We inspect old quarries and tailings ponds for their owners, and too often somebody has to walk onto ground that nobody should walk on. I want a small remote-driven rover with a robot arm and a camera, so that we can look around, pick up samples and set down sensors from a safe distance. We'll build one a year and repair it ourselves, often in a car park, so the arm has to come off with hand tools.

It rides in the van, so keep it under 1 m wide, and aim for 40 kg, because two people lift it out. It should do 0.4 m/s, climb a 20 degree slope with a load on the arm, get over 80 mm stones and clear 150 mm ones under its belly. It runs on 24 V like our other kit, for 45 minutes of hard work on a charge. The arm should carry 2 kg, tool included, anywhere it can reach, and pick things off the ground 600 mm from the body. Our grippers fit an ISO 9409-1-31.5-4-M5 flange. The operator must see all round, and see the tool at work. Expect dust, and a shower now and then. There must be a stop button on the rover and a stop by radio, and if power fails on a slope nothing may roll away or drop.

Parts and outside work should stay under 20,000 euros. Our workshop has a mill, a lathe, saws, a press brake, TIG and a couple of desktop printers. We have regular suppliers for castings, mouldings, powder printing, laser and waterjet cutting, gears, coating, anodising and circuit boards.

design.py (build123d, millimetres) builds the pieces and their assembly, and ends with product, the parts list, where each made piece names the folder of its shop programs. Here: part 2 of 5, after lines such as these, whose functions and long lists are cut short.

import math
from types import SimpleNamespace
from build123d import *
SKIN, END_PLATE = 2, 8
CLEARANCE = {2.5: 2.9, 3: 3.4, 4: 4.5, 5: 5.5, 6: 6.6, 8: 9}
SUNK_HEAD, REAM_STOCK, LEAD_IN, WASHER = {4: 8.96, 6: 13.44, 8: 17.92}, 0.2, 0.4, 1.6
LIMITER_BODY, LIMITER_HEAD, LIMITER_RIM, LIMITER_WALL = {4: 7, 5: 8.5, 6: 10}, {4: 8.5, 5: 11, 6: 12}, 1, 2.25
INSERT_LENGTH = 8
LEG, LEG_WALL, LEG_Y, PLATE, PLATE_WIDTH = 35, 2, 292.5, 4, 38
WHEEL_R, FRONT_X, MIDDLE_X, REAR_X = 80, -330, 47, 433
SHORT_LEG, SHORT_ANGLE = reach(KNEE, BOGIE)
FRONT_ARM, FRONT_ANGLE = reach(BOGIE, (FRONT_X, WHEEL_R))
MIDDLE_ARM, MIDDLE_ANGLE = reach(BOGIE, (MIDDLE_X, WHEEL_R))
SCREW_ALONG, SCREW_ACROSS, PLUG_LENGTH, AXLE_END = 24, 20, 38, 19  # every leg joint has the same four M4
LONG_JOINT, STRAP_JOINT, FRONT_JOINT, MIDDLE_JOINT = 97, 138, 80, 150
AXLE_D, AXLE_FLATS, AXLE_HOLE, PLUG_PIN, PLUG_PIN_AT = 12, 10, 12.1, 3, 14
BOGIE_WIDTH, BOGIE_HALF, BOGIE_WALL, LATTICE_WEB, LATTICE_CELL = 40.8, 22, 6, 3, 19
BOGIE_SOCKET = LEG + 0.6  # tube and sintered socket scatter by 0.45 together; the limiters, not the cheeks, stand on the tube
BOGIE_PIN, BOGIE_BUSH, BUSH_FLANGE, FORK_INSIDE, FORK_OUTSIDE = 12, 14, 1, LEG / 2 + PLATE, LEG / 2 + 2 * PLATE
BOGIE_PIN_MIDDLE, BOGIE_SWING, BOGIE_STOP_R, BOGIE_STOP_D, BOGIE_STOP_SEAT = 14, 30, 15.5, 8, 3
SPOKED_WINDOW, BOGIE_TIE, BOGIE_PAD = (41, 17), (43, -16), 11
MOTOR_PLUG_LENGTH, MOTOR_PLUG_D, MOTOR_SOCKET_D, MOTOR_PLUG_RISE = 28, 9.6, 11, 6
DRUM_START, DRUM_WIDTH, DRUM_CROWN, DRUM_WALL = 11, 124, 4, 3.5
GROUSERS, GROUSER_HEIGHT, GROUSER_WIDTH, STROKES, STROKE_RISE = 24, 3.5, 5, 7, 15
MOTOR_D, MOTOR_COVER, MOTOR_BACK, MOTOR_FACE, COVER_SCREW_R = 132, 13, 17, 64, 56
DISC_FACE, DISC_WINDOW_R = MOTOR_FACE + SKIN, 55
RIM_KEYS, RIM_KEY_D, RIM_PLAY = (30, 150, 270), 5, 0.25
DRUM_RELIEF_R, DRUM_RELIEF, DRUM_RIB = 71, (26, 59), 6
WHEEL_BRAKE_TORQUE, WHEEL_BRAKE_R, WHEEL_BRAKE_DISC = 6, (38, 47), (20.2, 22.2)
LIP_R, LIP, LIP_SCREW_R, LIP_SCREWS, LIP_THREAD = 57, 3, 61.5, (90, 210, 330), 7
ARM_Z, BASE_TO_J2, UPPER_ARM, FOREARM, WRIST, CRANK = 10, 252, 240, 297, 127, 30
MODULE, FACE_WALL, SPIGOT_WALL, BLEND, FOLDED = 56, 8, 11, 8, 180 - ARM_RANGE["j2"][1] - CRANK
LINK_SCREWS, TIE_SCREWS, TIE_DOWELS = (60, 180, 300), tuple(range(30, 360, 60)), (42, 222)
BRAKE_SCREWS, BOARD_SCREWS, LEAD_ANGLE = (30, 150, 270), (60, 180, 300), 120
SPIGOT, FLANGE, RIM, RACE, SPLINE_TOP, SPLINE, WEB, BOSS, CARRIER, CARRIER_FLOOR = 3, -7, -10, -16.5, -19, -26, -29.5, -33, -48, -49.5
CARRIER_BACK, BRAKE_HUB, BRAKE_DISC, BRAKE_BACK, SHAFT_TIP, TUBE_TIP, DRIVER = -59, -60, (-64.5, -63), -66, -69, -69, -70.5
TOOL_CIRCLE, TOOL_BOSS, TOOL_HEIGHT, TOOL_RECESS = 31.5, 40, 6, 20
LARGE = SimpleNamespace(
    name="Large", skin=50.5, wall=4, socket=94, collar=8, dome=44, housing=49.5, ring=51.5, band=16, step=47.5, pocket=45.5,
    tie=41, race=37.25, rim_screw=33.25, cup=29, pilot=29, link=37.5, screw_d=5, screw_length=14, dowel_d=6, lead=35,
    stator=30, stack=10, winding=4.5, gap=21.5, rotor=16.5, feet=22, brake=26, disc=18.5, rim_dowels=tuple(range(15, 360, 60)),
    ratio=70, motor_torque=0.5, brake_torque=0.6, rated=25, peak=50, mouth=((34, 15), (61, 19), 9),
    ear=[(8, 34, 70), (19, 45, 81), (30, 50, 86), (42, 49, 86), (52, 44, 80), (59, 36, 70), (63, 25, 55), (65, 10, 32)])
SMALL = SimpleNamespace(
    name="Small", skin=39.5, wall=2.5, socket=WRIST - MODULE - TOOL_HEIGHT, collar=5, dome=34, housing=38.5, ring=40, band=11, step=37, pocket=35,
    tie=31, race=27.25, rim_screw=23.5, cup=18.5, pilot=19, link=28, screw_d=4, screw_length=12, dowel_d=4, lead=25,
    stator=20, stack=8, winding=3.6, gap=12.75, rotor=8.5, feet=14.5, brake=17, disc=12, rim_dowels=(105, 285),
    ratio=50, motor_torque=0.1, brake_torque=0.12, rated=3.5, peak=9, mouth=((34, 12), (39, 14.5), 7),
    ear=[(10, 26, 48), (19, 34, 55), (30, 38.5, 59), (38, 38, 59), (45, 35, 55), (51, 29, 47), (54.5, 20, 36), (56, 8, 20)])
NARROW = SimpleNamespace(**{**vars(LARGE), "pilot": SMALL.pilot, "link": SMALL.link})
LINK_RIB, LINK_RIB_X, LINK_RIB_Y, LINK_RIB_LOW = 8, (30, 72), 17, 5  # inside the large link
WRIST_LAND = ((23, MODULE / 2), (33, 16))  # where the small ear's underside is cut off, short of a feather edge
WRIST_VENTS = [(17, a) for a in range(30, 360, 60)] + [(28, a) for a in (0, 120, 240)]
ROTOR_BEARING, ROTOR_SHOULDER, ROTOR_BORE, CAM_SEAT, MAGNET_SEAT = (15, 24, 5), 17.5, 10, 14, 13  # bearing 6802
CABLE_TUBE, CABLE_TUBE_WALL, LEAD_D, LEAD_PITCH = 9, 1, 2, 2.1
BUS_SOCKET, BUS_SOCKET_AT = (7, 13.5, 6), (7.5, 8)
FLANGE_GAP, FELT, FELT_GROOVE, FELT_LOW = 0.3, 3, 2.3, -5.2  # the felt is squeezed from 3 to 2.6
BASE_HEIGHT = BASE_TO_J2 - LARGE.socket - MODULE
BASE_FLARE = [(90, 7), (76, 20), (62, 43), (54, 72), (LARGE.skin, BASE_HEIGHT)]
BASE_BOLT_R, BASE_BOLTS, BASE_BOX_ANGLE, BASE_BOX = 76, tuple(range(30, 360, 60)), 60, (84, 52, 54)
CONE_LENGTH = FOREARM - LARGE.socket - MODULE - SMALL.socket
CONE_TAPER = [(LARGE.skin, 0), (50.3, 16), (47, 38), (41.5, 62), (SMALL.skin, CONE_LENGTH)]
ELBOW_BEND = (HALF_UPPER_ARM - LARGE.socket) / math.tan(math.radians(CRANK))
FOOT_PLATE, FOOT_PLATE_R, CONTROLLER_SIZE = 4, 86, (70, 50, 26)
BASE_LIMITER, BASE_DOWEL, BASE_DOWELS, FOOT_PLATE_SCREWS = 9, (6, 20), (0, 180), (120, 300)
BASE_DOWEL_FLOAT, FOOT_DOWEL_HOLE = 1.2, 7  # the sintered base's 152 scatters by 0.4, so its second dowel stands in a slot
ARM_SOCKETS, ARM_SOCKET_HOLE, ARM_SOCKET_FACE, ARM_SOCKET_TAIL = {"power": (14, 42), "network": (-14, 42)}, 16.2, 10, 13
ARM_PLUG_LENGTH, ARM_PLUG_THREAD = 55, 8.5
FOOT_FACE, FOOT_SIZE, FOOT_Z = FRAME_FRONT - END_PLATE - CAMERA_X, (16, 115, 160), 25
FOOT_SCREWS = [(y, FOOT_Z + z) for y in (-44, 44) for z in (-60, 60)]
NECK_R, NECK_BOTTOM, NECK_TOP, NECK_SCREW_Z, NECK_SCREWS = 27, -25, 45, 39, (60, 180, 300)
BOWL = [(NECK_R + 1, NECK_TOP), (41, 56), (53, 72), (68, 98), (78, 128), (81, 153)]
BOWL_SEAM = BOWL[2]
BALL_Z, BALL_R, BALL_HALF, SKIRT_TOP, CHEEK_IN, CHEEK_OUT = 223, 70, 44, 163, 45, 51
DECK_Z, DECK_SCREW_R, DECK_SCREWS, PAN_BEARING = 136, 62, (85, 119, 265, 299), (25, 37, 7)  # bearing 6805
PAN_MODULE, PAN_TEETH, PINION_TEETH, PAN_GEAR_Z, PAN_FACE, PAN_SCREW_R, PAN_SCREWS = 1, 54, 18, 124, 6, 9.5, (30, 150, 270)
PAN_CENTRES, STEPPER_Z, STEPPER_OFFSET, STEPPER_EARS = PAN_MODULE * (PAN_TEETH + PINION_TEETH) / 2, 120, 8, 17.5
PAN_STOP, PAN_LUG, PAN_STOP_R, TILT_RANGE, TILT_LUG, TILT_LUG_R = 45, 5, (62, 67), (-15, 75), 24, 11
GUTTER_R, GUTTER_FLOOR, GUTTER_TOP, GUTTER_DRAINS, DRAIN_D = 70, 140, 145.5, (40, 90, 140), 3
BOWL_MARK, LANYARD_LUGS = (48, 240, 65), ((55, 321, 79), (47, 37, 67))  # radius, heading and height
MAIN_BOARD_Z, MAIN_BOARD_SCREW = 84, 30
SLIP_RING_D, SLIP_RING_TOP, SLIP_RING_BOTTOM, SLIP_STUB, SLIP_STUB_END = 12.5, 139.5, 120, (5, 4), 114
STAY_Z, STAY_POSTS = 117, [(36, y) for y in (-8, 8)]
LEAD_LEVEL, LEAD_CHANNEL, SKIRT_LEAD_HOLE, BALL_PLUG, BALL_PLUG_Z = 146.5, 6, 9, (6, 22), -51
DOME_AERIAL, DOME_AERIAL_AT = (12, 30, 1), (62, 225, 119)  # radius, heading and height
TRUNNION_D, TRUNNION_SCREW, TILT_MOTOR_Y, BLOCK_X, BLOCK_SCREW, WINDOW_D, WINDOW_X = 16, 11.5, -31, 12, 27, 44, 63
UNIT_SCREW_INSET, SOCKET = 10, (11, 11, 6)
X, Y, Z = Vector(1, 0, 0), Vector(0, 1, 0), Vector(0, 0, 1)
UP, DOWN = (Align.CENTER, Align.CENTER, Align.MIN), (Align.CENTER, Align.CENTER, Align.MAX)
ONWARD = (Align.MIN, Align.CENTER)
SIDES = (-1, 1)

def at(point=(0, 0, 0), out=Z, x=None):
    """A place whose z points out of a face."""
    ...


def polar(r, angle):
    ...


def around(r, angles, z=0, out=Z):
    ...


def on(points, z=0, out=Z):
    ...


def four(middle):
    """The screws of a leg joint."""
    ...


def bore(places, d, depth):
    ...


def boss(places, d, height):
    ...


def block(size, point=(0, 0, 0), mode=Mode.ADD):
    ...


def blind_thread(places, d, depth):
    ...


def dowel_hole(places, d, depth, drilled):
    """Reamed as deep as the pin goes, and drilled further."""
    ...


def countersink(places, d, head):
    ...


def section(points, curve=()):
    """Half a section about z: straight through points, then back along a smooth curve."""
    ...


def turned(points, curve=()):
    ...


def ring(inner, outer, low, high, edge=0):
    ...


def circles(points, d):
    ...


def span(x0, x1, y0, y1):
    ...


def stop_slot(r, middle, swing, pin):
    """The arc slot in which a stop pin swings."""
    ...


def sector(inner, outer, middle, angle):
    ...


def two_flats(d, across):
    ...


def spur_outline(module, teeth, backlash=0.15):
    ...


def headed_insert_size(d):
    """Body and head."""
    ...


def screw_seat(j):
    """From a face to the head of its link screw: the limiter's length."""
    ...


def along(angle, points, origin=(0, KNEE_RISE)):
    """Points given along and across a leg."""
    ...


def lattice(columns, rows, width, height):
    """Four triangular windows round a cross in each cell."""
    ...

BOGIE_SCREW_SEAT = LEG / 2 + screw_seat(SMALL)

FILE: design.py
def make_bogie():
    """Origin on its pin; the front arm is an open channel and the rear arm a closed lattice box.
    Each strut is held through eight limiters, whose friction on the tube bears 47 N m against 25; they press on their pads with 6 MPa."""
    front, rear, half = Rot(0, 0, FRONT_ANGLE), Rot(0, 0, MIDDLE_ANGLE), BOGIE_WIDTH / 2
    front_end, rear_end = FRONT_JOINT + PLUG_LENGTH / 2, MIDDLE_JOINT + PLUG_LENGTH / 2
    front_seat, rear_seat = front_end - PLUG_LENGTH - 0.3, rear_end - PLUG_LENGTH - 0.3
    socket, inside, lengthwise = BOGIE_SOCKET, BOGIE_WIDTH - 2 * BOGIE_WALL, (Align.MIN, Align.CENTER, Align.CENTER)
    columns, pad_top = [rear_seat - 2 - (k + 0.5) * LATTICE_CELL for k in range(5)], BOGIE_SCREW_SEAT - LIMITER_RIM
    with BuildPart() as bogie:
        with BuildSketch():
            Circle(BOGIE_HALF)
            for arm, length in ((front, front_end), (rear, rear_end)):
                with Locations(arm):
                    Rectangle(length, 2 * BOGIE_HALF, align=ONWARD)
        extrude(amount=half, both=True)
        fillet([e for e in bogie.edges() if abs(abs(e.center().Z) - half) < 1e-3], 1.2)
        with Locations(front * Pos(BOGIE_HALF, -4)):  # the front arm's top is at its -y
            Box(front_end, 2 * BOGIE_HALF, inside, align=lengthwise, mode=Mode.SUBTRACT)
        with Locations(front * Pos(front_seat, -socket / 2)):
            Box(front_end, 2 * socket, socket, align=lengthwise, mode=Mode.SUBTRACT)
        with Locations(front * Pos(front_seat, -LEG / 2 - BOGIE_HALF / 2)):  # the cheeks step down to the strut's top
            Box(front_end, BOGIE_HALF, 2 * BOGIE_WIDTH, align=lengthwise, mode=Mode.SUBTRACT)
        with Locations(rear * Pos(BOGIE_HALF, 0)):
            Box(rear_end, socket, inside, align=lengthwise, mode=Mode.SUBTRACT)
        with Locations(rear * Pos(rear_seat, 0)):
            Box(rear_end, socket, socket, align=lengthwise, mode=Mode.SUBTRACT)
        with BuildSketch() as spokes:
            Circle(SPOKED_WINDOW[1])
            Circle(4.5, mode=Mode.SUBTRACT)
            for angle in range(0, 180, 45):
                Rectangle(2 * BOGIE_HALF, LATTICE_WEB, rotation=angle, mode=Mode.SUBTRACT)
        for windows in (front * Pos(SPOKED_WINDOW[0], 0) * spokes.sketch, front * lattice([FRONT_JOINT], [0], SCREW_ALONG, SCREW_ACROSS),
                        rear * lattice(columns, (-LATTICE_CELL / 2, LATTICE_CELL / 2), LATTICE_CELL, LATTICE_CELL - 1)):
            extrude(windows, half, both=True, mode=Mode.SUBTRACT)
        for k in SIDES:
            extrude(rear * Pos(0, k * BOGIE_HALF) * Rot(90, 0, 0) * lattice(columns, [0], LATTICE_CELL, inside), 4.5, both=True,
                    mode=Mode.SUBTRACT)
        tie = on(along(MIDDLE_ANGLE, [BOGIE_TIE], (0, 0)), -half)
        boss(tie, 9, BOGIE_WIDTH)
        bore([p * Pos(0, 0, BOGIE_WIDTH) for p in tie], CLEARANCE[4], BOGIE_WIDTH)
        screws = along(FRONT_ANGLE, four(FRONT_JOINT), (0, 0)) + along(MIDDLE_ANGLE, four(MIDDLE_JOINT), (0, 0))
        for k in SIDES:
            boss(on(screws, k * socket / 2, Z * k), BOGIE_PAD, pad_top - socket / 2)
        bore(on(screws, pad_top), LIMITER_BODY[4], 2 * pad_top)
        bore([at((0, 0, half))], BOGIE_PIN_MIDDLE, BOGIE_WIDTH)
        extrude(stop_slot(BOGIE_STOP_R, SHORT_ANGLE + 180, BOGIE_SWING, BOGIE_STOP_D), half, both=True, mode=Mode.SUBTRACT)
    return bogie.part


PIN_END, PIN_R, PIN_MIDDLE_R, PIN_THREAD = FORK_OUTSIDE + BUSH_FLANGE + 0.1, BOGIE_PIN / 2 - 0.025, BOGIE_PIN_MIDDLE / 2 + 0.045, 9
STOP_PIN_END = FORK_INSIDE + BOGIE_STOP_SEAT - 0.3
BOGIE_PIN_PROFILE = [
    (0, -PIN_END), (PIN_R, -PIN_END, 0.6), (PIN_R, -BOGIE_WIDTH / 2), (PIN_MIDDLE_R, -BOGIE_WIDTH / 2, 0.5),
    (PIN_MIDDLE_R, BOGIE_WIDTH / 2, 0.5), (PIN_R, BOGIE_WIDTH / 2), (PIN_R, PIN_END, 0.6), (0, PIN_END)]


def make_bogie_pin():
    """Knurled where it sits in the bogie. A screw and washer at each end tie the fork together, and shims set its end play"""
    with BuildPart() as pin:
        revolve(section(BOGIE_PIN_PROFILE), Axis.Z)
        blind_thread([at((0, 0, k * PIN_END), Z * k) for k in SIDES], 5, PIN_THREAD)
    return pin.part


def make_bogie_stop_pin():
    """Runs through the bogie's slot and is captive between the straps"""
    with BuildPart() as pin:
        Cylinder(BOGIE_STOP_D / 2, 2 * STOP_PIN_END)
    return pin.part


def make_motor_plug():
    """Socket, on its pad, and plug, mated. The plug, at +x, stays on the motor: it passes the axle's holes and the nut's 10.1 bore."""
    with BuildPart() as plug:
        boss([at((-MOTOR_PLUG_LENGTH / 2, 0, MOTOR_PLUG_RISE), X)], MOTOR_PLUG_D, MOTOR_PLUG_LENGTH)
        boss([at((-MOTOR_PLUG_LENGTH / 2, 0, MOTOR_PLUG_RISE), X)], MOTOR_SOCKET_D, 16)
        block((14, 9, MOTOR_PLUG_RISE), (8 - MOTOR_PLUG_LENGTH / 2, 0, 0))
    return plug.part


def make_cable_tie():
    """Round a leg and the cable on its inner face, at -z."""
    with BuildPart() as tie:
        with BuildSketch(Plane.YZ) as band:
            half, top = LEG / 2, LEG / 2 + MOTOR_PLUG_RISE + 2.7
            Polygon((-half, half), (-half, -half), (-2, -top), (2, -top), (half, -half), (half, half), align=None)
            inside = band.sketch_local
            offset(amount=1.3)
            add(inside, mode=Mode.SUBTRACT)
        extrude(amount=2.4, both=True)
        block((7.9, 5.6, 8), (0, half + 3, -half))
    return tie.part


# ---------------------------------------------------------------- wheels

def barrel(radius, over=0):
    return [(radius - DRUM_CROWN, DRUM_START - over), (radius, DRUM_START + DRUM_WIDTH / 2),
            (radius - DRUM_CROWN, DRUM_START + DRUM_WIDTH + over)]


def rim_keys(grow, mode):
    for place in around(MOTOR_D / 2, RIM_KEYS, MOTOR_BACK):
        with Locations(place):
            Cylinder(RIM_KEY_D / 2 + grow, DISC_FACE - MOTOR_BACK, align=UP, mode=mode)


def make_drum():
    """Slides over the motor; three keys drive it, and three screws through its lip hold it on."""
    tread, end, seat = WHEEL_R - GROUSER_HEIGHT, DRUM_START + DRUM_WIDTH, MOTOR_D / 2 + RIM_PLAY
    hollow = tread - DRUM_CROWN - DRUM_WALL
    zigzag = [(STROKE_RISE * (k % 2 - 0.5), DRUM_START + DRUM_WIDTH * k / STROKES) for k in range(STROKES + 1)]
    with BuildSketch(Plane.YZ.offset(hollow + 1)) as stroke:
        Polygon(*[(u + GROUSER_WIDTH / 2, z) for u, z in zigzag], *[(u - GROUSER_WIDTH / 2, z) for u, z in zigzag[::-1]], align=None)
    with BuildPart() as drum:
        inside = [(hollow, end), (hollow, DISC_FACE + 9), (LIP_R, DISC_FACE + LIP), (LIP_R, DISC_FACE), (seat, DISC_FACE),
                  (seat, DRUM_START + 1), (seat + 1, DRUM_START)]
        revolve(section(inside, barrel(tread)), Axis.Z)
        add([Solid.extrude(stroke.sketch.face(), X * (WHEEL_R - hollow)).rotate(Axis.Z, 360 * k / GROUSERS) for k in range(GROUSERS)])
        revolve(section([(0, end + 1), (0, DRUM_START - 1)], barrel(WHEEL_R, 1)), Axis.Z, mode=Mode.INTERSECT)
        for key in RIM_KEYS:  # hollow between the ribs behind the keys
            pitch = 360 / len(RIM_KEYS)
            extrude(Pos(0, 0, DRUM_RELIEF[0]) * sector(LIP_R, DRUM_RELIEF_R, key + pitch / 2, pitch - DRUM_RIB), DRUM_RELIEF[1] - DRUM_RELIEF[0],
                    dir=Z, mode=Mode.SUBTRACT)
        rim_keys(0, Mode.ADD)
        bore(around(LIP_SCREW_R, LIP_SCREWS, DISC_FACE + LIP), CLEARANCE[3], LIP)
        bore(around(LIP_SCREW_R, LIP_SCREWS, DISC_FACE + LIP, -Z), 6.2, 9)
    return drum.part


AXLE_TIP, AXLE_SPINDLE, STATOR_D, STATOR_SPAN = -LEG - 12, 15, 98, (26, 54)
COVER_SCREWS = tuple(range(0, 360, 60))


def make_hub_motor_stator():
    """The hollow axle with its wound stator, and beside that the spring-applied brake. Its springs press with 200 N on both faces
    of the shell's disc: 2 x 0.35 x 200 x 0.0425 = 6 N m"""
    low, high = STATOR_SPAN
    throat, rim, plate, armature = WHEEL_BRAKE_R[0] - 2, WHEEL_BRAKE_R[1], WHEEL_BRAKE_DISC[0] - 0.2, WHEEL_BRAKE_DISC[1] + 0.2
    with BuildPart() as stator:
        spindle, r = AXLE_SPINDLE / 2, STATOR_D / 2
        revolve(section([(0, 0), (12, 0), (12, 7), (spindle, 7), (spindle, 37), (r - 18, 37), (r - 18, low), (r, low), (r, high),
                         (r - 18, high),
                         (r - 18, 43), (spindle, 43), (spindle, MOTOR_FACE - 4), (0, MOTOR_FACE - 4)]), Axis.Z)
        revolve(section([(spindle, 23), (19, 23), (19, plate - 2), (rim, plate - 2), (rim, plate), (throat, plate), (throat, armature),
                         (rim, armature), (rim, low - 1), (r - 20, low - 1), (r - 20, 37), (spindle, 37)]), Axis.Z)
        extrude(two_flats(AXLE_D, AXLE_FLATS), AXLE_TIP)
        bore([at((0, 0, AXLE_TIP), -Z)], 6, 12)
    return stator.part


def make_hub_motor_cover():
    with BuildPart() as cover:
        hole = AXLE_SPINDLE / 2 + 0.03
        revolve(section([(hole, 8), (14, 8), (18, MOTOR_COVER), (63, MOTOR_COVER, 1), (63, MOTOR_BACK), (18, MOTOR_BACK), (18, 22),
                         (hole, 22)]), Axis.Z)
        bore(around(COVER_SCREW_R, COVER_SCREWS, MOTOR_BACK), CLEARANCE[4], MOTOR_BACK)
    return cover.part


def make_hub_motor_shell():
    with BuildPart() as shell:
        hole, room, r, web = AXLE_SPINDLE / 2 + 0.03, STATOR_D / 2 + 0.6, MOTOR_D / 2, MOTOR_FACE - 6
        revolve(section([(room, MOTOR_BACK), (r, MOTOR_BACK), (r, MOTOR_FACE, 1), (0, MOTOR_FACE), (0, web + 3), (hole, web + 3),
                         (hole, web - 7), (18, web - 7), (18, web), (room, web)]), Axis.Z)
        revolve(section(ring(WHEEL_BRAKE_R[0], room, *WHEEL_BRAKE_DISC)), Axis.Z)  # the brake's disc
        rim_keys(RIM_PLAY, Mode.SUBTRACT)
        bore(around(LIP_SCREW_R, LIP_SCREWS, MOTOR_FACE), 3, LIP_THREAD)
        bore(around(COVER_SCREW_R, COVER_SCREWS, MOTOR_BACK, -Z), 4, 9)
    return shell.part


def wheel_disc(windows):
    """Lies between the motor's face and the drum's lip."""
    with BuildPart() as disc:
        with BuildSketch():
            Circle(MOTOR_D / 2 - 0.3)
            circles([polar(MOTOR_D / 2, a) for a in RIM_KEYS], RIM_KEY_D + 2 * RIM_PLAY)
            circles([polar(LIP_SCREW_R, a) for a in LIP_SCREWS], CLEARANCE[3])
            add(windows, mode=Mode.SUBTRACT)
        extrude(amount=SKIN)
    return disc.part


def make_petal_disc():
    """Front and middle wheels: a star between five petals."""
    with BuildSketch() as windows:
        Circle(DISC_WINDOW_R)
        Circle(8, mode=Mode.SUBTRACT)
        with PolarLocations(11, 5):
            SlotOverall(18, 5, mode=Mode.SUBTRACT)
        with PolarLocations(0, 5, 36):
            petal = [(0, 1), (12, 1), (13.5, 3.5), (18, 6), (DISC_WINDOW_R, 18)]
            Polygon(*[(x, -y) for x, y in petal], *petal[::-1], align=None, mode=Mode.SUBTRACT)
    return wheel_disc(windows.sketch)


def make_spoked_disc():
    """Rear wheels: five pairs of thin spokes."""
    with BuildSketch() as windows:
        Circle(LIP_R)
        Circle(12, mode=Mode.SUBTRACT)
        with PolarLocations(6, 5):
            for splay in (-13, 13):
                with Locations(Rot(0, 0, splay)):
                    Rectangle(LIP_R, 3.5, align=ONWARD, mode=Mode.SUBTRACT)
    return wheel_disc(windows.sketch)


# ---------------------------------------------------------------- arm: joint modules

def stator_seat(j):
    return CARRIER_FLOOR + 0.5 + j.winding


def motor_room(j):
    return j.tie - 5


def housing_profile(j):
    """The front rotor bearing has end float."""
    seat, shoulder = ROTOR_BEARING[1] / 2 - 0.005, BOSS + ROTOR_BEARING[2] + 0.15
    return [(j.pocket, -1, 0.5), (j.step, -1, 0.5), (j.step, -j.band), (j.housing, -j.band), (j.housing, -MODULE, 0.4),
            (j.pocket + 0.05, -MODULE, 0.4), (j.pocket + 0.05, CARRIER), (motor_room(j), CARRIER), (motor_room(j), BOSS), (seat, BOSS, 0.3),
            (seat, shoulder), (10.25, shoulder), (10.25, SPLINE - 0.6), (j.cup + 1, SPLINE - 0.6), (j.cup + 1, SPLINE), (j.pocket, SPLINE)]


def band_profile(j):
    return [(j.step - 0.04, -j.band, 0.4), (j.ring, -j.band, 0.8), (j.ring, -0.5, 0.8), (j.step - 0.04, -0.5)]


def carrier_profile(j):
    """Its pilot ring centres the link outside and the brake inside."""
    low, shoulder, seat = stator_seat(j), CARRIER_FLOOR - ROTOR_BEARING[2], ROTOR_BEARING[1] / 2 - 0.005
    return [(j.stator + 0.025, low + j.stack, 0.4), (j.stator + 2.5, low + j.stack, 0.4), (j.stator + 2.5, CARRIER), (j.pocket, CARRIER, 0.4),
            (j.pocket, -MODULE), (j.pilot, -MODULE), (j.pilot, CARRIER_BACK, 0.5), (j.brake + 0.025, CARRIER_BACK, 0.3),
            (j.brake + 0.025, -MODULE), (10.25, -MODULE), (10.25, shoulder), (seat, shoulder), (seat, CARRIER_FLOOR, 0.3),
            (j.stator - 1, CARRIER_FLOOR), (j.stator - 1, low), (j.stator + 0.025, low)]


def rotor_shaft_profile(j):
    """The seats of the wave generator and the brake disc are knurled."""
    journal, cam, seat, shoulder, low = ROTOR_BEARING[0] / 2, CAM_SEAT / 2 + 0.015, j.rotor - 0.015, ROTOR_SHOULDER / 2, stator_seat(j)
    front = [(shoulder, BOSS), (shoulder, low + j.stack), (seat, low + j.stack, 0.4)] if seat > shoulder else [(seat, BOSS, 0.3)]
    return [(ROTOR_BORE / 2, SPLINE_TOP - 0.5), (cam, SPLINE_TOP - 0.5, 0.4), (cam, SPLINE + 0.5), (journal, SPLINE + 0.5), (journal, BOSS),
            *front, (seat, low), (j.rotor + 1.5, low), (j.rotor + 1.5, low - 2), (shoulder, low - 2), (shoulder, CARRIER_FLOOR),
            (journal, CARRIER_FLOOR), (journal, BRAKE_HUB), (cam, BRAKE_HUB), (cam, BRAKE_BACK), (MAGNET_SEAT / 2, BRAKE_BACK),
            (MAGNET_SEAT / 2, SHAFT_TIP, 0.3), (ROTOR_BORE / 2, SHAFT_TIP)]


def flange_profile(j, tool=False):
    """The tool flange is closed; the others hold the cable tube."""
    hole, spigot, rim = CABLE_TUBE / 2 + 0.05, j.cup - 7, j.pocket - FLANGE_GAP
    outside = [(spigot, RIM, 0.4), (spigot, FLANGE), (rim, FLANGE, 0.4), (rim, 0, 0.4)]
    if tool:
        return [(0, RIM), *outside, (TOOL_BOSS / 2 - 0.01, 0), (TOOL_BOSS / 2 - 0.01, TOOL_HEIGHT, 0.5), (0, TOOL_HEIGHT)]
    return [(hole, SPIGOT, 0.4), (hole, -SPIGOT), (spigot - 2.5, -SPIGOT), (spigot - 2.5, RIM), *outside, (j.pilot, 0), (j.pilot, SPIGOT, 0.5)]


def felt_seat(j):
    return j.pocket - FLANGE_GAP - FELT_GROOVE


DOWEL_DEPTH, DOWEL_LENGTH, HEAD_SINK, HEAD_BORE, TOOL_SCREWS = 6, 12, 3.2, 6, (45, 135, 225, 315)
GEAR_DOWEL, TIE_DOWEL_LENGTH, RIM_DOWEL_LENGTH = 4, 32, 8
RIM_DOWEL_FLOAT, LINK_DOWEL_FLOAT = 0.4, 0.6  # a shoulder or pilot centres the nylon, so its dowels stand in radial slots and bear on their flanks
LEAD_HOLE, LEAD_SLOT, LEAD_SLOT_TOP, BOSS_R, LOBE_R, LOBE_BLEND = 6, 8, CARRIER + 0.5, 14.5, 4.6, 5.2


def housing_pocket(j):
    """The motor's room, round a lobe at each tie screw and its dowel."""
    with BuildSketch() as pocket:
        Circle(j.pocket - 0.5)
        for screw in TIE_SCREWS:
            dowel = next((a for a in TIE_DOWELS if 0 < a - screw < 30), None)
            if dowel:
                SlotArc(Edge.make_circle(j.tie, start_angle=screw, end_angle=dowel), 2 * LOBE_R, mode=Mode.SUBTRACT)
            else:
                circles([polar(j.tie, screw)], 2 * LOBE_R)
        fillet([v for v in pocket.vertices() if Vector(v).length > j.pocket - 0.51 and abs(v.Y) > 1], LOBE_BLEND)
    return pocket.sketch


def lead_slot(j):
    """The plugs of motor and encoder pass here, and their leads lie in it."""
    inner, outer = j.brake - 2.5, j.lead + LEAD_HOLE / 2
    with BuildSketch() as slot:
        with Locations(Rot(0, 0, LEAD_ANGLE) * Pos((inner + outer) / 2, 0)):
            SlotOverall(outer - inner, LEAD_SLOT)
    return slot.sketch


def joint_housing(j):
    """Aluminium: it takes the stator's heat from the carrier's rim to the open air, and keeps its bearing seat and the tie screws' preload."""
    with BuildPart() as housing:
        revolve(section(housing_profile(j)), Axis.Z)
        with BuildSketch(Plane.XY.offset(WEB)):
            add(housing_pocket(j))
            circles([(0, 0)], 2 * BOSS_R)
        extrude(amount=CARRIER - WEB, mode=Mode.SUBTRACT)
        bore(around(j.tie, TIE_SCREWS, SPLINE), CLEARANCE[3], SPLINE - CARRIER)
        bore(around(j.tie, TIE_DOWELS, SPLINE), GEAR_DOWEL, SPLINE - CARRIER)
        bore(around(j.lead, [LEAD_ANGLE], SPLINE), LEAD_HOLE, SPLINE - WEB)
    return housing.part


def motor_carrier(j):
    thick = MODULE + CARRIER
    with BuildPart() as carrier:
        revolve(section(carrier_profile(j)), Axis.Z)
        bore(around(j.tie, TIE_SCREWS, -MODULE, -Z), CLEARANCE[3], thick)
        bore(around(j.tie, TIE_SCREWS, -MODULE, -Z), HEAD_BORE, HEAD_SINK)
        bore(around(j.tie, TIE_DOWELS, -MODULE, -Z), GEAR_DOWEL, thick)
        bore(around(j.link, LINK_SCREWS, -MODULE, -Z), j.screw_d, thick)
        dowel_hole(around(j.link, [0], -MODULE, -Z), j.dowel_d, DOWEL_DEPTH, thick)
        bore(around(j.feet, BRAKE_SCREWS, -MODULE, -Z), 2.5, MODULE + CARRIER_FLOOR)
        extrude(Pos(0, 0, CARRIER_BACK) * lead_slot(j), LEAD_SLOT_TOP - CARRIER_BACK, dir=Z, mode=Mode.SUBTRACT)
    return carrier.part


def output_flange(j, tool=False):
    with BuildPart() as flange:
        revolve(section(flange_profile(j, tool)), Axis.Z)
        revolve(section(ring(felt_seat(j), j.pocket, FELT_LOW, FELT_LOW + FELT)), Axis.Z, mode=Mode.SUBTRACT)
        bore(around(j.rim_screw, TIE_SCREWS), CLEARANCE[3], -FLANGE)
        bore(around(j.rim_screw, TIE_SCREWS), HEAD_BORE, HEAD_SINK)
        bore(around(j.rim_screw, j.rim_dowels), GEAR_DOWEL, -FLANGE)
        if tool:
            bore([at((0, 0, TOOL_HEIGHT))], TOOL_RECESS, TOOL_HEIGHT)
            countersink([at((0, 0, TOOL_HEIGHT))], TOOL_RECESS, TOOL_RECESS + 2 * LEAD_IN)
            bore(around(TOOL_CIRCLE / 2, TOOL_SCREWS, TOOL_HEIGHT), 5, TOOL_HEIGHT - FLANGE)
            dowel_hole(around(TOOL_CIRCLE / 2, [0], TOOL_HEIGHT), 5, DOWEL_DEPTH, TOOL_HEIGHT - FLANGE)
        else:
            bore(around(j.link, LINK_SCREWS), j.screw_d, -FLANGE)
            dowel_hole(around(j.link, [0]), j.dowel_d, DOWEL_DEPTH, -FLANGE)
    return flange.part


def make_large_housing():
    return joint_housing(LARGE)


def make_small_housing():
    return joint_housing(SMALL)


def make_large_band():
    return turned(band_profile(LARGE))


def make_small_band():
    return turned(band_profile(SMALL))


def make_large_carrier():
    return motor_carrier(LARGE)

def make_small_carrier():
    return motor_carrier(SMALL)


def make_large_rotor_shaft():
    return turned(rotor_shaft_profile(LARGE))


def make_small_rotor_shaft():
    return turned(rotor_shaft_profile(SMALL))


def make_large_flange():
    return output_flange(LARGE)


def make_small_flange():
    return output_flange(SMALL)


def make_forearm_flange():
    return output_flange(NARROW)


def make_tool_flange():
    return output_flange(SMALL, tool=True)


def make_cable_tube():
    """Keeps the cable off the spinning rotor shaft."""
    return turned(ring(CABLE_TUBE / 2 - CABLE_TUBE_WALL, CABLE_TUBE / 2, TUBE_TIP, SPIGOT))


def make_lead_sleeve():
    """Slit: it closes the hole round the encoder's lead once the plug is through."""
    return turned(ring(0.85, LEAD_HOLE / 2 - 0.02, SPLINE, SPLINE_TOP))


def make_felt_ring(j):
    """Greased; it wipes the housing's bore. Drawn before it is squeezed."""
    return turned(ring(felt_seat(j), felt_seat(j) + FELT, FELT_LOW, FELT_LOW + FELT))


def make_stator(j):
    low, high, coil = stator_seat(j), stator_seat(j) + j.stack, j.stator - 1.8
    return turned([(j.gap, low), (j.gap + 0.5, low - j.winding), (coil, low - j.winding, 1), (coil, low), (j.stator, low),
                   (j.stator, high), (coil, high), (coil, high + j.winding, 1), (j.gap + 0.5, high + j.winding), (j.gap, high)])


def make_rotor(j):
    return turned(ring(j.rotor, j.gap - 0.5, stator_seat(j), stator_seat(j) + j.stack, 0.3))


BRAKE_THREAD = 7


def make_brake_body(j):
    """Coil, sprung armature and end plate, round the room of the disc. It carries the driver."""
    low, high = BRAKE_DISC[0] - 0.1, BRAKE_DISC[1] + 0.1
    with BuildPart() as body:
        revolve(section([(10, -MODULE), (j.brake, -MODULE, 0.4), (j.brake, BRAKE_BACK, 0.4), (10, BRAKE_BACK), (10, low), (j.disc + 0.3, low),
                         (j.disc + 0.3, high), (10, high)]), Axis.Z)
        bore(around(j.feet, BRAKE_SCREWS, -MODULE), CLEARANCE[2.5], -MODULE - BRAKE_BACK)
        bore(around(j.feet, BOARD_SCREWS, BRAKE_BACK, -Z), 2.5, BRAKE_THREAD)
    return body.part


def make_brake_disc(j):
    low, high = BRAKE_DISC
    return turned([(CAM_SEAT / 2, BRAKE_BACK), (9, BRAKE_BACK), (9, low), (j.disc, low), (j.disc, high), (9, high), (9, BRAKE_HUB),
                   (CAM_SEAT / 2, BRAKE_HUB, 0.4)])


def make_circular_spline(j):
    """Two dowels through housing and carrier hold it: 610 N each at the large joint's peak, 25 MPa."""
    with BuildPart() as spline:
        revolve(section(ring(j.cup + 0.1, j.pocket - 0.03, SPLINE, SPLINE_TOP, 0.3)), Axis.Z)
        bore(around(j.tie, TIE_SCREWS, SPLINE_TOP), CLEARANCE[3], SPLINE_TOP - SPLINE)
        bore(around(j.tie, TIE_DOWELS, SPLINE_TOP), GEAR_DOWEL, SPLINE_TOP - SPLINE)
        bore(around(j.lead, [LEAD_ANGLE], SPLINE_TOP), LEAD_HOLE, SPLINE_TOP - SPLINE)
    return spline.part


def make_flexspline(j):
    """A thin cup, toothed at its open end. A shoulder centres it in the slewing ring, and it centres the flange.
    Dowels in its nylon rim take the torque straight to the flange: 250 N each at the large joint's peak, 24 MPa."""
    with BuildPart() as cup:
        revolve(section([(j.cup - 6.98, FLANGE), (j.race - 0.25, FLANGE), (j.race - 0.25, RIM), (j.cup + 0.48, RIM), (j.cup + 0.48, RIM - 2, 0.4),
                         (j.cup - 0.6, RIM - 2), (j.cup - 0.6, SPLINE_TOP), (j.cup, SPLINE_TOP - 0.6), (j.cup, SPLINE), (j.cup - 2, SPLINE),
                         (j.cup - 2, RIM), (j.cup - 6.98, RIM)]), Axis.Z)
        bore(around(j.rim_screw, TIE_SCREWS, FLANGE), CLEARANCE[3], FLANGE - RIM)
        with BuildSketch(Plane.XY.offset(RIM)):
            with PolarLocations(j.rim_screw, len(j.rim_dowels), j.rim_dowels[0]):
                SlotOverall(GEAR_DOWEL + RIM_DOWEL_FLOAT, GEAR_DOWEL)
        extrude(amount=FLANGE - RIM, mode=Mode.SUBTRACT)
    return cup.part


def make_wave_generator(j):
    low, high, r = SPLINE + 0.5, SPLINE_TOP - 0.5, j.cup - 2.05
    return turned([(CAM_SEAT / 2, low), (r, low), (r, high, 0.5), (r - 4, high), (r - 4, high - 2), (10, high - 2), (10, high),
                   (CAM_SEAT / 2, high)])


def make_slewing_outer(j):
    with BuildPart() as race:
        revolve(section(ring(j.race + 0.05, j.pocket - 0.01, SPLINE_TOP, RIM - 0.5, 0.3)), Axis.Z)
        bore(around(j.tie, TIE_SCREWS, RIM), 3, RIM - SPLINE_TOP)
    return race.part


def make_slewing_inner(j):
    """It passes no torque, so screws alone hold it, and the rim dowels end on its face."""
    with BuildPart() as race:
        revolve(section(ring(j.cup + 0.5, j.race - 0.05, RACE, RIM, 0.3)), Axis.Z)
        bore(around(j.rim_screw, TIE_SCREWS, RIM), 3, RIM - RACE)
    return race.part


def make_encoder_track(j):
    return turned(ring(j.cup + 1, j.race - 1, RACE - 1, RACE))


def make_encoder_reader(j):
    with BuildPart() as reader:
        revolve(section(ring(j.cup + 1, j.race - 0.5, SPLINE_TOP, SPLINE_TOP + 1)), Axis.Z)
        boss(around(j.rim_screw, [LEAD_ANGLE], SPLINE_TOP + 1), 4, 0.4)  # wiper
    return reader.part


def make_rotor_magnet():
    return turned(ring(MAGNET_SEAT / 2 + 0.02, 9, SHAFT_TIP, BRAKE_BACK))


# All the driver's sockets open sideways. Those of motor, encoder and brake (middle, width) stand at a flat of the board, where their leads pass.
# Each of the two bus ports is a row of three: plus, CAN and minus. "link" opens outward, and "bore" toward the cable tube.
DRIVER_BACK, DRIVER_SOCKET, DRIVER_FLAT = DRIVER - 1.6, 4, 6
DRIVER_SOCKETS, BUS_PORTS, BUS_PITCH, BUS_DEPTH = {"motor": (-1.3, 5.4), "encoder": (3.2, 3), "brake": (-6, 3)}, {"link": 0, "bore": 240}, 4.5, 6
SOCKET_LEVEL = DRIVER_BACK - DRIVER_SOCKET / 2


def make_joint_driver(j):
    flat, inward = Rot(0, 0, LEAD_ANGLE) * Pos(j.brake - DRIVER_FLAT, 0, DRIVER_BACK), (Align.MAX, Align.CENTER, Align.MAX)
    with BuildPart() as driver:
        revolve(section(ring(5.5, j.pilot - 0.5, DRIVER_BACK, DRIVER)), Axis.Z)
        split(bisect_by=Plane(flat * at(out=-X)))
        boss(around(j.feet, BOARD_SCREWS, DRIVER), 5, BRAKE_BACK - DRIVER)
        bore(around(j.feet, BOARD_SCREWS, BRAKE_BACK), CLEARANCE[2.5], BRAKE_BACK - DRIVER_BACK)
        for middle, width in DRIVER_SOCKETS.values():
            with Locations(flat * Pos(0, middle)):
                Box(DRIVER_SOCKET, width, DRIVER_SOCKET, align=inward)
        with Locations(*[Rot(0, 0, a) * Pos(j.feet + 2, k * BUS_PITCH, DRIVER_BACK) for a in BUS_PORTS.values() for k in (-1, 0, 1)]):
            Box(BUS_DEPTH, DRIVER_SOCKET, DRIVER_SOCKET, align=inward)
    return driver.part


# ---------------------------------------------------------------- arm: link shells

def egg(height, half, length):
    """A section of an ear: round about the joint, and drawn out toward the socket."""
    points = []
    for angle in range(0, 360, 15):
        c, s = polar(1, angle)
        full = 2 + 0.5 * math.sqrt(max(c, 0))
        r = (abs(c) ** full + abs(s) ** full) ** (-1 / full)
        points.append(Vector((length if c > 0 else half) * r * c, half * r * s, height))
    return Wire([Edge.make_spline(points, periodic=True, parameters=list(range(len(points) + 1)))])


def ear(j, wall=0):
    widest, top = j.ear[2][0], j.ear[-1][0]
    squeeze = 1 - wall / (top - widest)
    return Solid.make_loft([egg(widest + (z - widest) * squeeze, half - wall, length - wall) for z, half, length in j.ear])


def dome(j, wall):
    start, r, depth = j.socket - j.collar, j.skin - wall, j.dome - wall
    with BuildPart() as body:
        with BuildSketch(Plane.XZ.rotated((180, 0, 0))):
            with BuildLine():
                EllipticalCenterArc((start, 0), depth, r, start_angle=90, arc_size=90)
                Polyline((start - depth, 0), (j.socket, 0), (j.socket, r), (start, r))
            make_face()
        revolve(axis=Axis.X)
    return body.part


def ear_face():
    """Where a module meets an ear: z into the shell, x toward the dowel."""
    return Pos(0, 0, MODULE / 2)


def socket_face(j):
    return at((j.socket, 0, 0), -X, Z)


def elbow_face():
    """The upper arm's seam, with z out of the elbow."""
    return Pos(LARGE.socket, -ELBOW_BEND) * Rot(0, 0, -2 * CRANK) * at((0, ELBOW_BEND, 0), X, -Z)


def face_bosses(j, face, length):
    for place in around(j.link, LINK_SCREWS):
        with Locations(face * place):
            Cylinder(LIMITER_HEAD[j.screw_d] / 2 + LIMITER_WALL, length, align=UP, mode=Mode.SUBTRACT)


def face_holes(j, face, depth, length):
    """Pilot, dowel slot and counterbored limiter holes of a face that takes a module."""
    into, fit = face * Rot(180, 0, 0), j.dowel_d + 0.1
    bore([into], 2 * j.pilot + 0.3, depth)
    countersink([into], 2 * j.pilot + 0.3, 2 * j.pilot + 1.5)
    with BuildSketch(into * Pos(j.link, 0)) as slot:
        SlotOverall(fit + LINK_DOWEL_FLOAT, fit)
    extrude(slot.sketch, -max(depth, DOWEL_LENGTH - DOWEL_DEPTH + 0.5), mode=Mode.SUBTRACT)
    bore([into * p for p in around(j.link, LINK_SCREWS)], LIMITER_BODY[j.screw_d], screw_seat(j))
    bore([into * p for p in around(j.link, LINK_SCREWS, LIMITER_RIM - screw_seat(j))], LIMITER_HEAD[j.screw_d] + 0.4, length)


def tunnel_mouths(j):
    """The two screw tunnels under the ear graze the skin. A slot opens each where the wall would be too thin to sinter"""
    start, end, width = j.mouth
    _, tunnel = polar(j.link, LINK_SCREWS[0])
    for k in SIDES:
        with BuildSketch(Plane.XZ.offset(k * tunnel)) as slot:
            SlotArc(Edge.make_line(start, end), width)
        extrude(slot.sketch, j.skin - tunnel, dir=-Y * k, mode=Mode.SUBTRACT)


def link_ribs(j, floor):
    """The two screw tunnels under the ear cut through the neck's side walls. The neck is solid round each, up to the ear's floor,
    and a rib ties it to the ear's roof. The leads pass between the ribs"""
    start, end = LINK_RIB_X
    with BuildSketch(Plane.YZ.offset(start)) as ribs:
        span(LINK_RIB_Y, j.skin, LINK_RIB_LOW, floor)
        span(LINK_RIB_Y, LINK_RIB_Y + LINK_RIB, LINK_RIB_LOW, j.ear[-1][0])
        mirror(about=Plane.YZ)
    extrude(ribs.sketch, end - start, dir=X, mode=Mode.SUBTRACT)


def collar_line(radius, z):
    revolve(section(ring(radius - 0.5, radius + 1, z - 0.5, z + 0.5)), Axis.Z, mode=Mode.SUBTRACT)


def spigot_face(j, face):
    """Spigot, dowel hole and insert holes of a face that stands in for a module."""
    boss([face], 2 * j.pilot, SPIGOT)
    bore([face * Pos(0, 0, SPIGOT)], 2 * j.pilot - 8, SPIGOT + SPIGOT_WALL + 1)
    bore([face * p for p in around(j.link, [0])], j.dowel_d + 0.1, DOWEL_DEPTH)
    for d, depth in zip(headed_insert_size(j.screw_d), (INSERT_LENGTH + 1, LIMITER_RIM)):
        bore([face * p for p in around(j.link, LINK_SCREWS)], d, depth)


def scoop(radius, top):
    """Room for the module and the next link."""
    with Locations((0, 0, top)):
        Cylinder(radius, 200, align=DOWN, mode=Mode.SUBTRACT)


def fold_relief(j, gap):
    """Room for the next link's dome at both ends of the range."""
    if j is LARGE:
        add([dome(j, -gap).rotate(Axis.X, 180).rotate(Axis.Z, k * FOLDED) for k in SIDES], mode=Mode.SUBTRACT)


def bend(radius, start, angle):
    axis = Axis((LARGE.socket, -ELBOW_BEND, 0), -Z)
    with BuildSketch(Plane.YZ.offset(start)) as disc:
        Circle(radius)
    revolve(disc.sketch.rotate(Axis((start, 0, 0), X), 90), axis, angle)


EAR_LINE = MODULE / 2 + 6


def bus_pad(j):
    """Under the ear's roof, in line with its pilot hole"""
    return Vector(*BUS_SOCKET_AT, j.ear[-1][0] - j.wall - 4)


def make_bus_socket():
    """It hangs from its pad at z = 0, and its three mouths look down"""
    with BuildPart() as socket:
        Box(*BUS_SOCKET, align=DOWN)
    return socket.part


def link_shell(j, elbow=False):
    """Origin on the pitch axis; the ear lies at +z and the socket at +x."""
    floor = screw_seat(j) - LIMITER_RIM
    with BuildPart() as room:
        add([ear(j, j.wall), dome(j, j.wall)])
        if elbow:
            bend(j.skin - j.wall, j.socket, 2 * CRANK)
            bore([elbow_face() * Pos(0, 0, 1)], 2 * j.skin, SPIGOT_WALL + 1)
        else:
            bore([at((j.socket + 1, 0, 0), X)], 2 * j.skin, FACE_WALL + 0.5)
            face_bosses(j, socket_face(j), j.socket / 1.5)
            block((BUS_SOCKET[0] + 1, BUS_SOCKET[1] + 1, 10), bus_pad(j), Mode.SUBTRACT)
            if j is LARGE:
                link_ribs(j, MODULE / 2 + floor)
        scoop(j.skin + 2 + j.wall, MODULE / 2 + floor)
        fold_relief(j, j.wall)
        face_bosses(j, ear_face(), 50)
    with BuildPart() as shell:
        add([ear(j), dome(j, 0)])
        fillet([e for e in shell.edges().filter_by(GeomType.BSPLINE) if min(e.bounding_box().size.Y, e.bounding_box().size.Z) > 1], BLEND)
        if elbow:
            bend(j.skin, j.socket, 2 * CRANK)
        else:
            revolve(Rot(0, 90, 0) * section(ring(j.skin - 0.5, j.skin + 1, j.socket - j.collar + 1, j.socket - j.collar + 2)), Axis.X,
                    mode=Mode.SUBTRACT)  # collar line
        rim = section(ring(j.ear[2][1] - 0.7, j.skin + 1, EAR_LINE - 0.5, EAR_LINE + 0.5))
        revolve(rim.rotate(Axis.Z, 80), Axis.Z, 200, mode=Mode.SUBTRACT)  # line round the ear's rim
        scoop(j.skin + 2, MODULE / 2)
        fold_relief(j, 0.6)
        add(max(room.solids(), key=lambda s: s.volume), mode=Mode.SUBTRACT)
        face_holes(j, ear_face(), floor + 0.5, 50)
        if elbow:
            spigot_face(j, elbow_face())
        else:
            face_holes(j, socket_face(j), FACE_WALL, j.socket / 1.7)
            tunnel_mouths(j)
        if j is SMALL:
            bore([at((*polar(r, a), j.ear[-1][0])) for r, a in WRIST_VENTS], 4.5, 14)
            with BuildSketch(Plane.XZ):
                Polygon(*WRIST_LAND, *[(0, z) for _, z in WRIST_LAND[::-1]], align=None)
            extrude(amount=j.skin, both=True, mode=Mode.SUBTRACT)
    return shell.part


def make_large_link():
    """Shoulder, the upper arm's second half and the elbow joint's link are this one shell."""
    return link_shell(LARGE)


def make_upper_arm():
    return link_shell(LARGE, elbow=True)


def make_small_link():
    return link_shell(SMALL)


CONE_FOOT, CONE_TOP = Rot(0, 0, 90), Pos(0, 0, CONE_LENGTH)


def make_forearm():
    """z runs along the arm, from the fourth joint's flange. Limiters, screws and driver go straight down three tubes,
    whose mouths the wrist's link covers"""
    inside = [(r - LARGE.wall, min(max(z, FACE_WALL), CONE_LENGTH - SPIGOT_WALL)) for r, z in CONE_TAPER]
    with BuildPart() as room:
        revolve(section([(0, inside[-1][1]), (0, FACE_WALL)], inside), Axis.Z)
        face_bosses(NARROW, CONE_FOOT, CONE_LENGTH)
    with BuildPart() as cone:
        revolve(section([(0, CONE_LENGTH), (0, 0)], CONE_TAPER), Axis.Z)
        add(room.part, mode=Mode.SUBTRACT)
        face_holes(NARROW, CONE_FOOT, FACE_WALL + 0.5, CONE_LENGTH)
        collar_line(LARGE.skin, LARGE.collar)
        collar_line(SMALL.skin + 0.3, CONE_LENGTH - SMALL.collar + 1)
        spigot_face(SMALL, CONE_TOP)
    return cone.part


BASE_TOP, BASE_BOLT_SEAT = at((0, 0, BASE_HEIGHT), -Z, X), FOOT_PLATE + BASE_LIMITER


def make_arm_base():
    """z runs from the rear wall to the first joint. Two dowels locate it. Its bolts clamp limiters, foot plate and wall, metal to metal:
    their friction bears 410 N m against the first joint's 50, and the overhang's 52 N m presses the nylon with 4 MPa."""
    (reach_out, width, height), seat, fit = BASE_BOX, BASE_BOLT_SEAT - LIMITER_RIM, BASE_DOWEL[0] + 0.1
    inside = [(r - 5, min(z, BASE_HEIGHT - FACE_WALL)) for r, z in BASE_FLARE]
    with BuildPart() as room:
        revolve(section([(0, inside[-1][1]), (0, 0), (inside[0][0] - 4, 0)], inside), Axis.Z)
        with Locations(Rot(0, 0, BASE_BOX_ANGLE)):
            Box(reach_out - 8, width - 6, height - 3, align=(Align.MIN, Align.CENTER, Align.MIN))
        bore(around(BASE_BOLT_R, BASE_BOLTS, 45), 18, 45)
        bore(around(BASE_BOLT_R, BASE_DOWELS + FOOT_PLATE_SCREWS, 45), 14, 45)
    with BuildPart() as base:
        revolve(section([(0, BASE_HEIGHT), (0, 0), (BASE_FLARE[0][0], 0)], BASE_FLARE), Axis.Z)
        with BuildPart(mode=Mode.PRIVATE) as box:  # connector box
            with BuildSketch(Plane.XZ):
                Polygon((40, 0), (reach_out, 0), (reach_out - 4, height), (40, height), align=None)
            extrude(amount=width / 2, both=True)
            chamfer(box.edges().group_by(Axis.Z)[-1], 1.5)
        add(box.part.rotate(Axis.Z, BASE_BOX_ANGLE))
        add(room.part, mode=Mode.SUBTRACT)
        bore(around(BASE_BOLT_R, BASE_BOLTS, seat), LIMITER_BODY[6], seat)
        bore(around(BASE_BOLT_R, BASE_BOLTS, 45), LIMITER_HEAD[6] + 0.6, 45 - seat)
        with BuildSketch(Plane.XY.offset(FOOT_PLATE)) as dowels:
            with Locations(polar(BASE_BOLT_R, BASE_DOWELS[0])):
                Circle(fit / 2)
            with Locations(polar(BASE_BOLT_R, BASE_DOWELS[1])):
                SlotOverall(fit + BASE_DOWEL_FLOAT, fit, rotation=BASE_DOWELS[1])
        extrude(amount=BASE_DOWEL[1] - END_PLATE - FOOT_PLATE + 1, mode=Mode.SUBTRACT)
        for hole in dowels.sketch.faces():  # lead-in
            extrude(Face(hole.outer_wire().offset_2d(LEAD_IN)), LEAD_IN, dir=Z, taper=45, mode=Mode.SUBTRACT)
        bore(around(BASE_BOLT_R, FOOT_PLATE_SCREWS, FOOT_PLATE, -Z), 5, INSERT_LENGTH + 1)
        bore([at(out=-Z)], 2 * FOOT_PLATE_R + 0.6, FOOT_PLATE)
        face_holes(LARGE, BASE_TOP, FACE_WALL + 0.5, 10)
    return base.part


FOOT_PLATE_BOLTS, FOOT_PLATE_DOWELS = ([polar(BASE_BOLT_R, a) for a in angles] for angles in (BASE_BOLTS, BASE_DOWELS))
CONTROLLER_SCREWS = [(k * (CONTROLLER_SIZE[0] / 2 - UNIT_SCREW_INSET), 0) for k in SIDES]
BASE_SCREWS = [polar(BASE_BOLT_R, a) for a in FOOT_PLATE_SCREWS]


def make_foot_plate():
    """Screwed into the base, which it closes; it carries the arm's controller and its two sockets"""
    with BuildPart() as plate:
        with BuildSketch():
            Circle(FOOT_PLATE_R)
            circles(FOOT_PLATE_BOLTS, CLEARANCE[6])
            circles(FOOT_PLATE_DOWELS, FOOT_DOWEL_HOLE)
            circles(CONTROLLER_SCREWS + BASE_SCREWS, CLEARANCE[4])
            circles(ARM_SOCKETS.values(), ARM_SOCKET_HOLE)
        extrude(amount=FOOT_PLATE)
        countersink(on(CONTROLLER_SCREWS + BASE_SCREWS, 0, -Z), CLEARANCE[4], SUNK_HEAD[4])
    return plate.part


def make_arm_socket():
    """Fitted from inside the base, with its flange on z = 0, so that its lead to the controller passes no hole"""
    floor = ARM_SOCKET_FACE - ARM_PLUG_THREAD - 0.5
    return turned([(0, -ARM_SOCKET_TAIL), (8, -ARM_SOCKET_TAIL, 2), (8, -3), (10, -3), (10, 0), (8, 0), (8, ARM_SOCKET_FACE, 0.4),
                   (6, ARM_SOCKET_FACE), (6, floor), (0, floor)])


def make_arm_plug():
    """Its screw points down from the socket's face, at z = 0"""
    end = ARM_PLUG_LENGTH - ARM_PLUG_THREAD
    return turned([(0, -ARM_PLUG_THREAD), (6, -ARM_PLUG_THREAD, 0.5), (6, 0), (10, 0, 0.5), (10, 14), (9.5, 14), (9.5, end, 3), (0, end)])


# ---------------------------------------------------------------- dome camera

NECK_PLACES = [at((*polar(NECK_R + 0.5, a), NECK_SCREW_Z), Vector(*polar(1, a))) for a in NECK_SCREWS]
FOOT_BACK, FOOT_RECESS, BRACKET_EYE = FOOT_FACE - FOOT_SIZE[0], 5, (70, 45)
PILOT = {2.9: 2.2, 3.5: 2.7, 4.2: 3.3}  # holes for thread-forming screws


def bracket_arm(wall, end):
    with BuildPart() as arm:
        for x, half, low, high in ((0, 25, NECK_BOTTOM + 0.5, 30), (end, 29, -28, 58)):
            with BuildSketch(Plane.YZ.offset(x)):
                with Locations((0, (low + high) / 2)):
                    RectangleRounded(2 * (half - wall), high - low - 2 * wall, 20 - wall)
        loft(ruled=True)
    return arm.part


def make_camera_bracket():
    with BuildPart() as bracket:
        with Locations((0, 0, NECK_BOTTOM)):
            Cylinder(NECK_R, NECK_TOP - NECK_BOTTOM, align=UP)
        fillet(bracket.edges().group_by(Axis.Z)[0], 14)
        with BuildSketch(Plane.YZ.offset(FOOT_BACK)):
            with Locations((0, FOOT_Z)):
                RectangleRounded(*FOOT_SIZE[1:], 9)
        extrude(amount=FOOT_SIZE[0])
        fillet(bracket.faces().filter_by(Axis.X).sort_by(Axis.X)[0].edges(), 3)
        add(bracket_arm(0, FOOT_BACK + 1))
        fillet(bracket.faces().filter_by(Axis.X).sort_by(SortBy.AREA)[-2].inner_wires()[0].edges(), 5)
        boss([p * Pos(0, 0, -2) for p in NECK_PLACES], 8, 2)
        boss([at((BRACKET_EYE[0], -2, BRACKET_EYE[1]), Y)], 11, 4)  # eye for a safety wire
        bore([at((BRACKET_EYE[0], 2, BRACKET_EYE[1] + 1), Y)], 4, 4)
        add(bracket_arm(3, FOOT_FACE), mode=Mode.SUBTRACT)
        bore([at((0, 0, NECK_TOP))], 2 * NECK_R - 6, NECK_TOP - NECK_BOTTOM - 12)
        block((20, 14, 70), (FOOT_FACE, 0, 40), Mode.SUBTRACT)  # cable channel
        bore(on([(4, 0), (FOOT_BACK - 8, 0)], 0), DRAIN_D + 1, 40)  # drains
        bore(NECK_PLACES, 3.8, 5)
        bore([at((FOOT_BACK, y, z), -X) for y, z in FOOT_SCREWS], CLEARANCE[6], FOOT_SIZE[0])
        bore([at((FOOT_BACK, y, z), -X) for y, z in FOOT_SCREWS], 14, FOOT_RECESS)
    return bracket.part


MAIN_BOARD_PLACES = [(k * MAIN_BOARD_SCREW, 0) for k in SIDES]


def on_bowl(r, heading, z):
    """On the bowl's lower slope, with x level."""
    return at((*polar(r, heading), z), Vector(*polar(1, heading), -0.75), Vector(*polar(1, heading + 90)))


LANYARD_ENDS = [on_bowl(*lug) * Pos(0, 0, 7) for lug in LANYARD_LUGS]
AERIAL_PAD = Rot(0, 0, DOME_AERIAL_AT[1]) * at((DOME_AERIAL_AT[0], 0, DOME_AERIAL_AT[2]), -X, -Y)


def make_dome_aerial():
    """Stands upright in the nylon bowl, where its middle is above the lid's level and sees all round"""
    with BuildPart() as aerial:
        block(DOME_AERIAL)
    return aerial.part


def make_camera_bowl():
    """What runs in at its rim falls into a gutter under the yoke's drip lip, and leaves by holes on the far side"""
    inside = [(19, NECK_TOP + 2), (38.5, 58), (50.5, 73.5), (65.3, 99), (75.2, 128.5), (78.2, BOWL[-1][1])]
    with BuildPart() as room:
        revolve(section([(0, inside[-1][1]), (0, 28), (14, 28), (14, NECK_TOP + 2)], inside), Axis.Z)
        revolve(section([(GUTTER_R, GUTTER_FLOOR - 2), (80, GUTTER_FLOOR - 2), (80, GUTTER_FLOOR), (GUTTER_R + 1.6, GUTTER_FLOOR),
                         (GUTTER_R + 1.6, GUTTER_TOP), (GUTTER_R, GUTTER_TOP)]), Axis.Z, mode=Mode.SUBTRACT)
        bore(around(DECK_SCREW_R, DECK_SCREWS, DECK_Z), 9, 60)
        bore(on(MAIN_BOARD_PLACES, MAIN_BOARD_Z), 8, 40)
        with Locations(AERIAL_PAD * Pos(0, DOME_AERIAL[1] / 2)):
            Box(DOME_AERIAL[0] + 2, 50, 20, align=(Align.CENTER, Align.MAX, Align.MAX), mode=Mode.SUBTRACT)
    with BuildPart() as bowl:
        revolve(section([(0, BOWL[-1][1]), (0, 28), (NECK_R - 4, 28), (NECK_R - 3.15, 29), (NECK_R - 3.15, NECK_TOP)], BOWL), Axis.Z)
        revolve(section(ring(BOWL_SEAM[0] - 0.9, BOWL_SEAM[0] + 2, BOWL_SEAM[1] - 0.4, BOWL_SEAM[1] + 0.4)), Axis.Z, mode=Mode.SUBTRACT)  # seam line
        with BuildSketch(Plane(on_bowl(*BOWL_MARK)).offset(-0.8)):  # lining-up mark
            RegularPolygon(6, 3, rotation=30)
        extrude(amount=3, mode=Mode.SUBTRACT)
        boss([on_bowl(*lug) for lug in LANYARD_LUGS], 8, 7)
        add(room.part, mode=Mode.SUBTRACT)
        bore([at((*polar(BOWL[-1][0] + 1, a), GUTTER_FLOOR + DRAIN_D / 2 - 0.2), Vector(*polar(1, a))) for a in GUTTER_DRAINS], DRAIN_D, 7)
        bore(around(DECK_SCREW_R, DECK_SCREWS, DECK_Z) + on(MAIN_BOARD_PLACES, MAIN_BOARD_Z), PILOT[2.9], 11)
        bore(NECK_PLACES, PILOT[3.5], 14)
    return bowl.part


STEPPER_POSTS = [(-PAN_CENTRES - STEPPER_OFFSET, k * STEPPER_EARS) for k in SIDES]
DECK_THICK, SHAFT_SOCKET = 4, (5.15, 3.1)  # for a stepper's shaft, 5 across with two flats


def make_pan_deck():
    seat, top = PAN_BEARING[1] / 2 + 0.1, DECK_Z + PAN_BEARING[2]
    with BuildPart() as deck:
        revolve(section([(16.5, DECK_Z - 3), (23, DECK_Z - 3), (23, DECK_Z), (69, DECK_Z), (69, DECK_Z + DECK_THICK),
                         (23, DECK_Z + DECK_THICK), (23, top), (seat, top, 0.4),
                         (seat, DECK_Z), (16.5, DECK_Z)]), Axis.Z)
        extrude(Pos(0, 0, DECK_Z) * sector(*PAN_STOP_R, PAN_STOP, PAN_LUG), 16, dir=Z)  # stop
        boss(on(STEPPER_POSTS, STEPPER_Z), 8, DECK_Z - STEPPER_Z)
        bore(on(STEPPER_POSTS, STEPPER_Z, -Z), PILOT[3.5], 11)
        boss(on(STAY_POSTS, STAY_Z), 8, DECK_Z - STAY_Z)
        bore(on(STAY_POSTS, STAY_Z, -Z), PILOT[2.9], 10)
        bore(around(DECK_SCREW_R, DECK_SCREWS, DECK_Z + DECK_THICK), 3.2, DECK_THICK)
    return deck.part


def make_pan_wheel():
    with BuildPart() as wheel:
        extrude(Pos(0, 0, PAN_GEAR_Z) * spur_outline(PAN_MODULE, PAN_TEETH), PAN_FACE, dir=Z)
        boss([at((0, 0, PAN_GEAR_Z + PAN_FACE))], 28.4, DECK_Z - PAN_GEAR_Z - PAN_FACE)
        bore([at((0, 0, DECK_Z))], SLIP_RING_D + 0.4, DECK_Z - PAN_GEAR_Z)
        bore(around(PAN_SCREW_R, PAN_SCREWS, DECK_Z), 3.2, DECK_Z - PAN_GEAR_Z)
    return wheel.part


def make_slip_ring_body():
    """Turns with the yoke, in whose spigot it is bonded"""
    with BuildPart() as body:
        boss([at((0, 0, SLIP_RING_BOTTOM))], SLIP_RING_D, SLIP_RING_TOP - SLIP_RING_BOTTOM)
        bore([at((0, 0, SLIP_RING_BOTTOM), -Z)], SLIP_STUB[0] + 0.06, 15)
    return body.part


def make_slip_ring_core():
    with BuildPart() as core:
        boss([at((0, 0, SLIP_STUB_END))], SLIP_STUB[0], SLIP_RING_BOTTOM + 14.9 - SLIP_STUB_END)
        for k in SIDES:
            block((SLIP_STUB[0], 1, SLIP_RING_BOTTOM - 1 - SLIP_STUB_END), (0, k * (SLIP_STUB[1] + 1) / 2, SLIP_STUB_END), Mode.SUBTRACT)
    return core.part


def make_slip_ring_stay():
    """Its fork keeps the slip ring's core from turning, and lets it float"""
    with BuildPart() as stay:
        with BuildSketch() as outline:
            x, y = STAY_POSTS[1]
            Polygon((-4, -6), (x - 6, -y - 5), (x + 5, -y - 5), (x + 5, y + 5), (x - 6, y + 5), (-4, 6), align=None)
            fillet(outline.vertices(), 2)
            with Locations((-4, 0)):
                RectangleRounded(16, SLIP_STUB[1] + 0.3, 1, mode=Mode.SUBTRACT)
            circles(STAY_POSTS, CLEARANCE[3])
        extrude(amount=SKIN)
    return stay.part


def make_ball_plug():
    """Socket and plug, mated. The plug, at +z, stays on the ball's leads: 7.1 across its corners, it passes the trunnion's bore.
    The socket is on the slip ring's leads: 8.5 across its corners, it passes the skirt's hole"""
    side, length = BALL_PLUG
    with BuildPart() as plug:
        block((side, side, 12))
        block((side - 1, side - 1, length))
    return plug.part


def make_pan_pinion():
    with BuildPart() as pinion:
        extrude(spur_outline(PAN_MODULE, PINION_TEETH), PAN_FACE, dir=Z)
        extrude(two_flats(*SHAFT_SOCKET), PAN_FACE, mode=Mode.SUBTRACT)
    return pinion.part


def head_outline(wall=0):
    """The yoke's outside, about the ball's centre: a cylinder with a round top."""
    r = BALL_R + 1 - wall
    with BuildPart() as head:
        with BuildSketch(Plane.XZ):
            with BuildLine():
                CenterArc((0, 0), r, 0, 90)
                Polyline((0, r), (0, SKIRT_TOP - BALL_Z), (r, SKIRT_TOP - BALL_Z), (r, 0))
            make_face()
        revolve(axis=Axis.Z)
    return head.part


def cheek_places(points, y, k=1):
    return [at((x, k * y, z), Y * k) for x, z in points]


TRUNNION_SCREWS = [(0, k * TRUNNION_SCREW) for k in SIDES]
CHEEK_SEAT, CHEEK_CABLE_Y, LUG_ANGLE = 54.6, CHEEK_OUT + BALL_PLUG[0] / 2, 180 - sum(TILT_RANGE) / 2
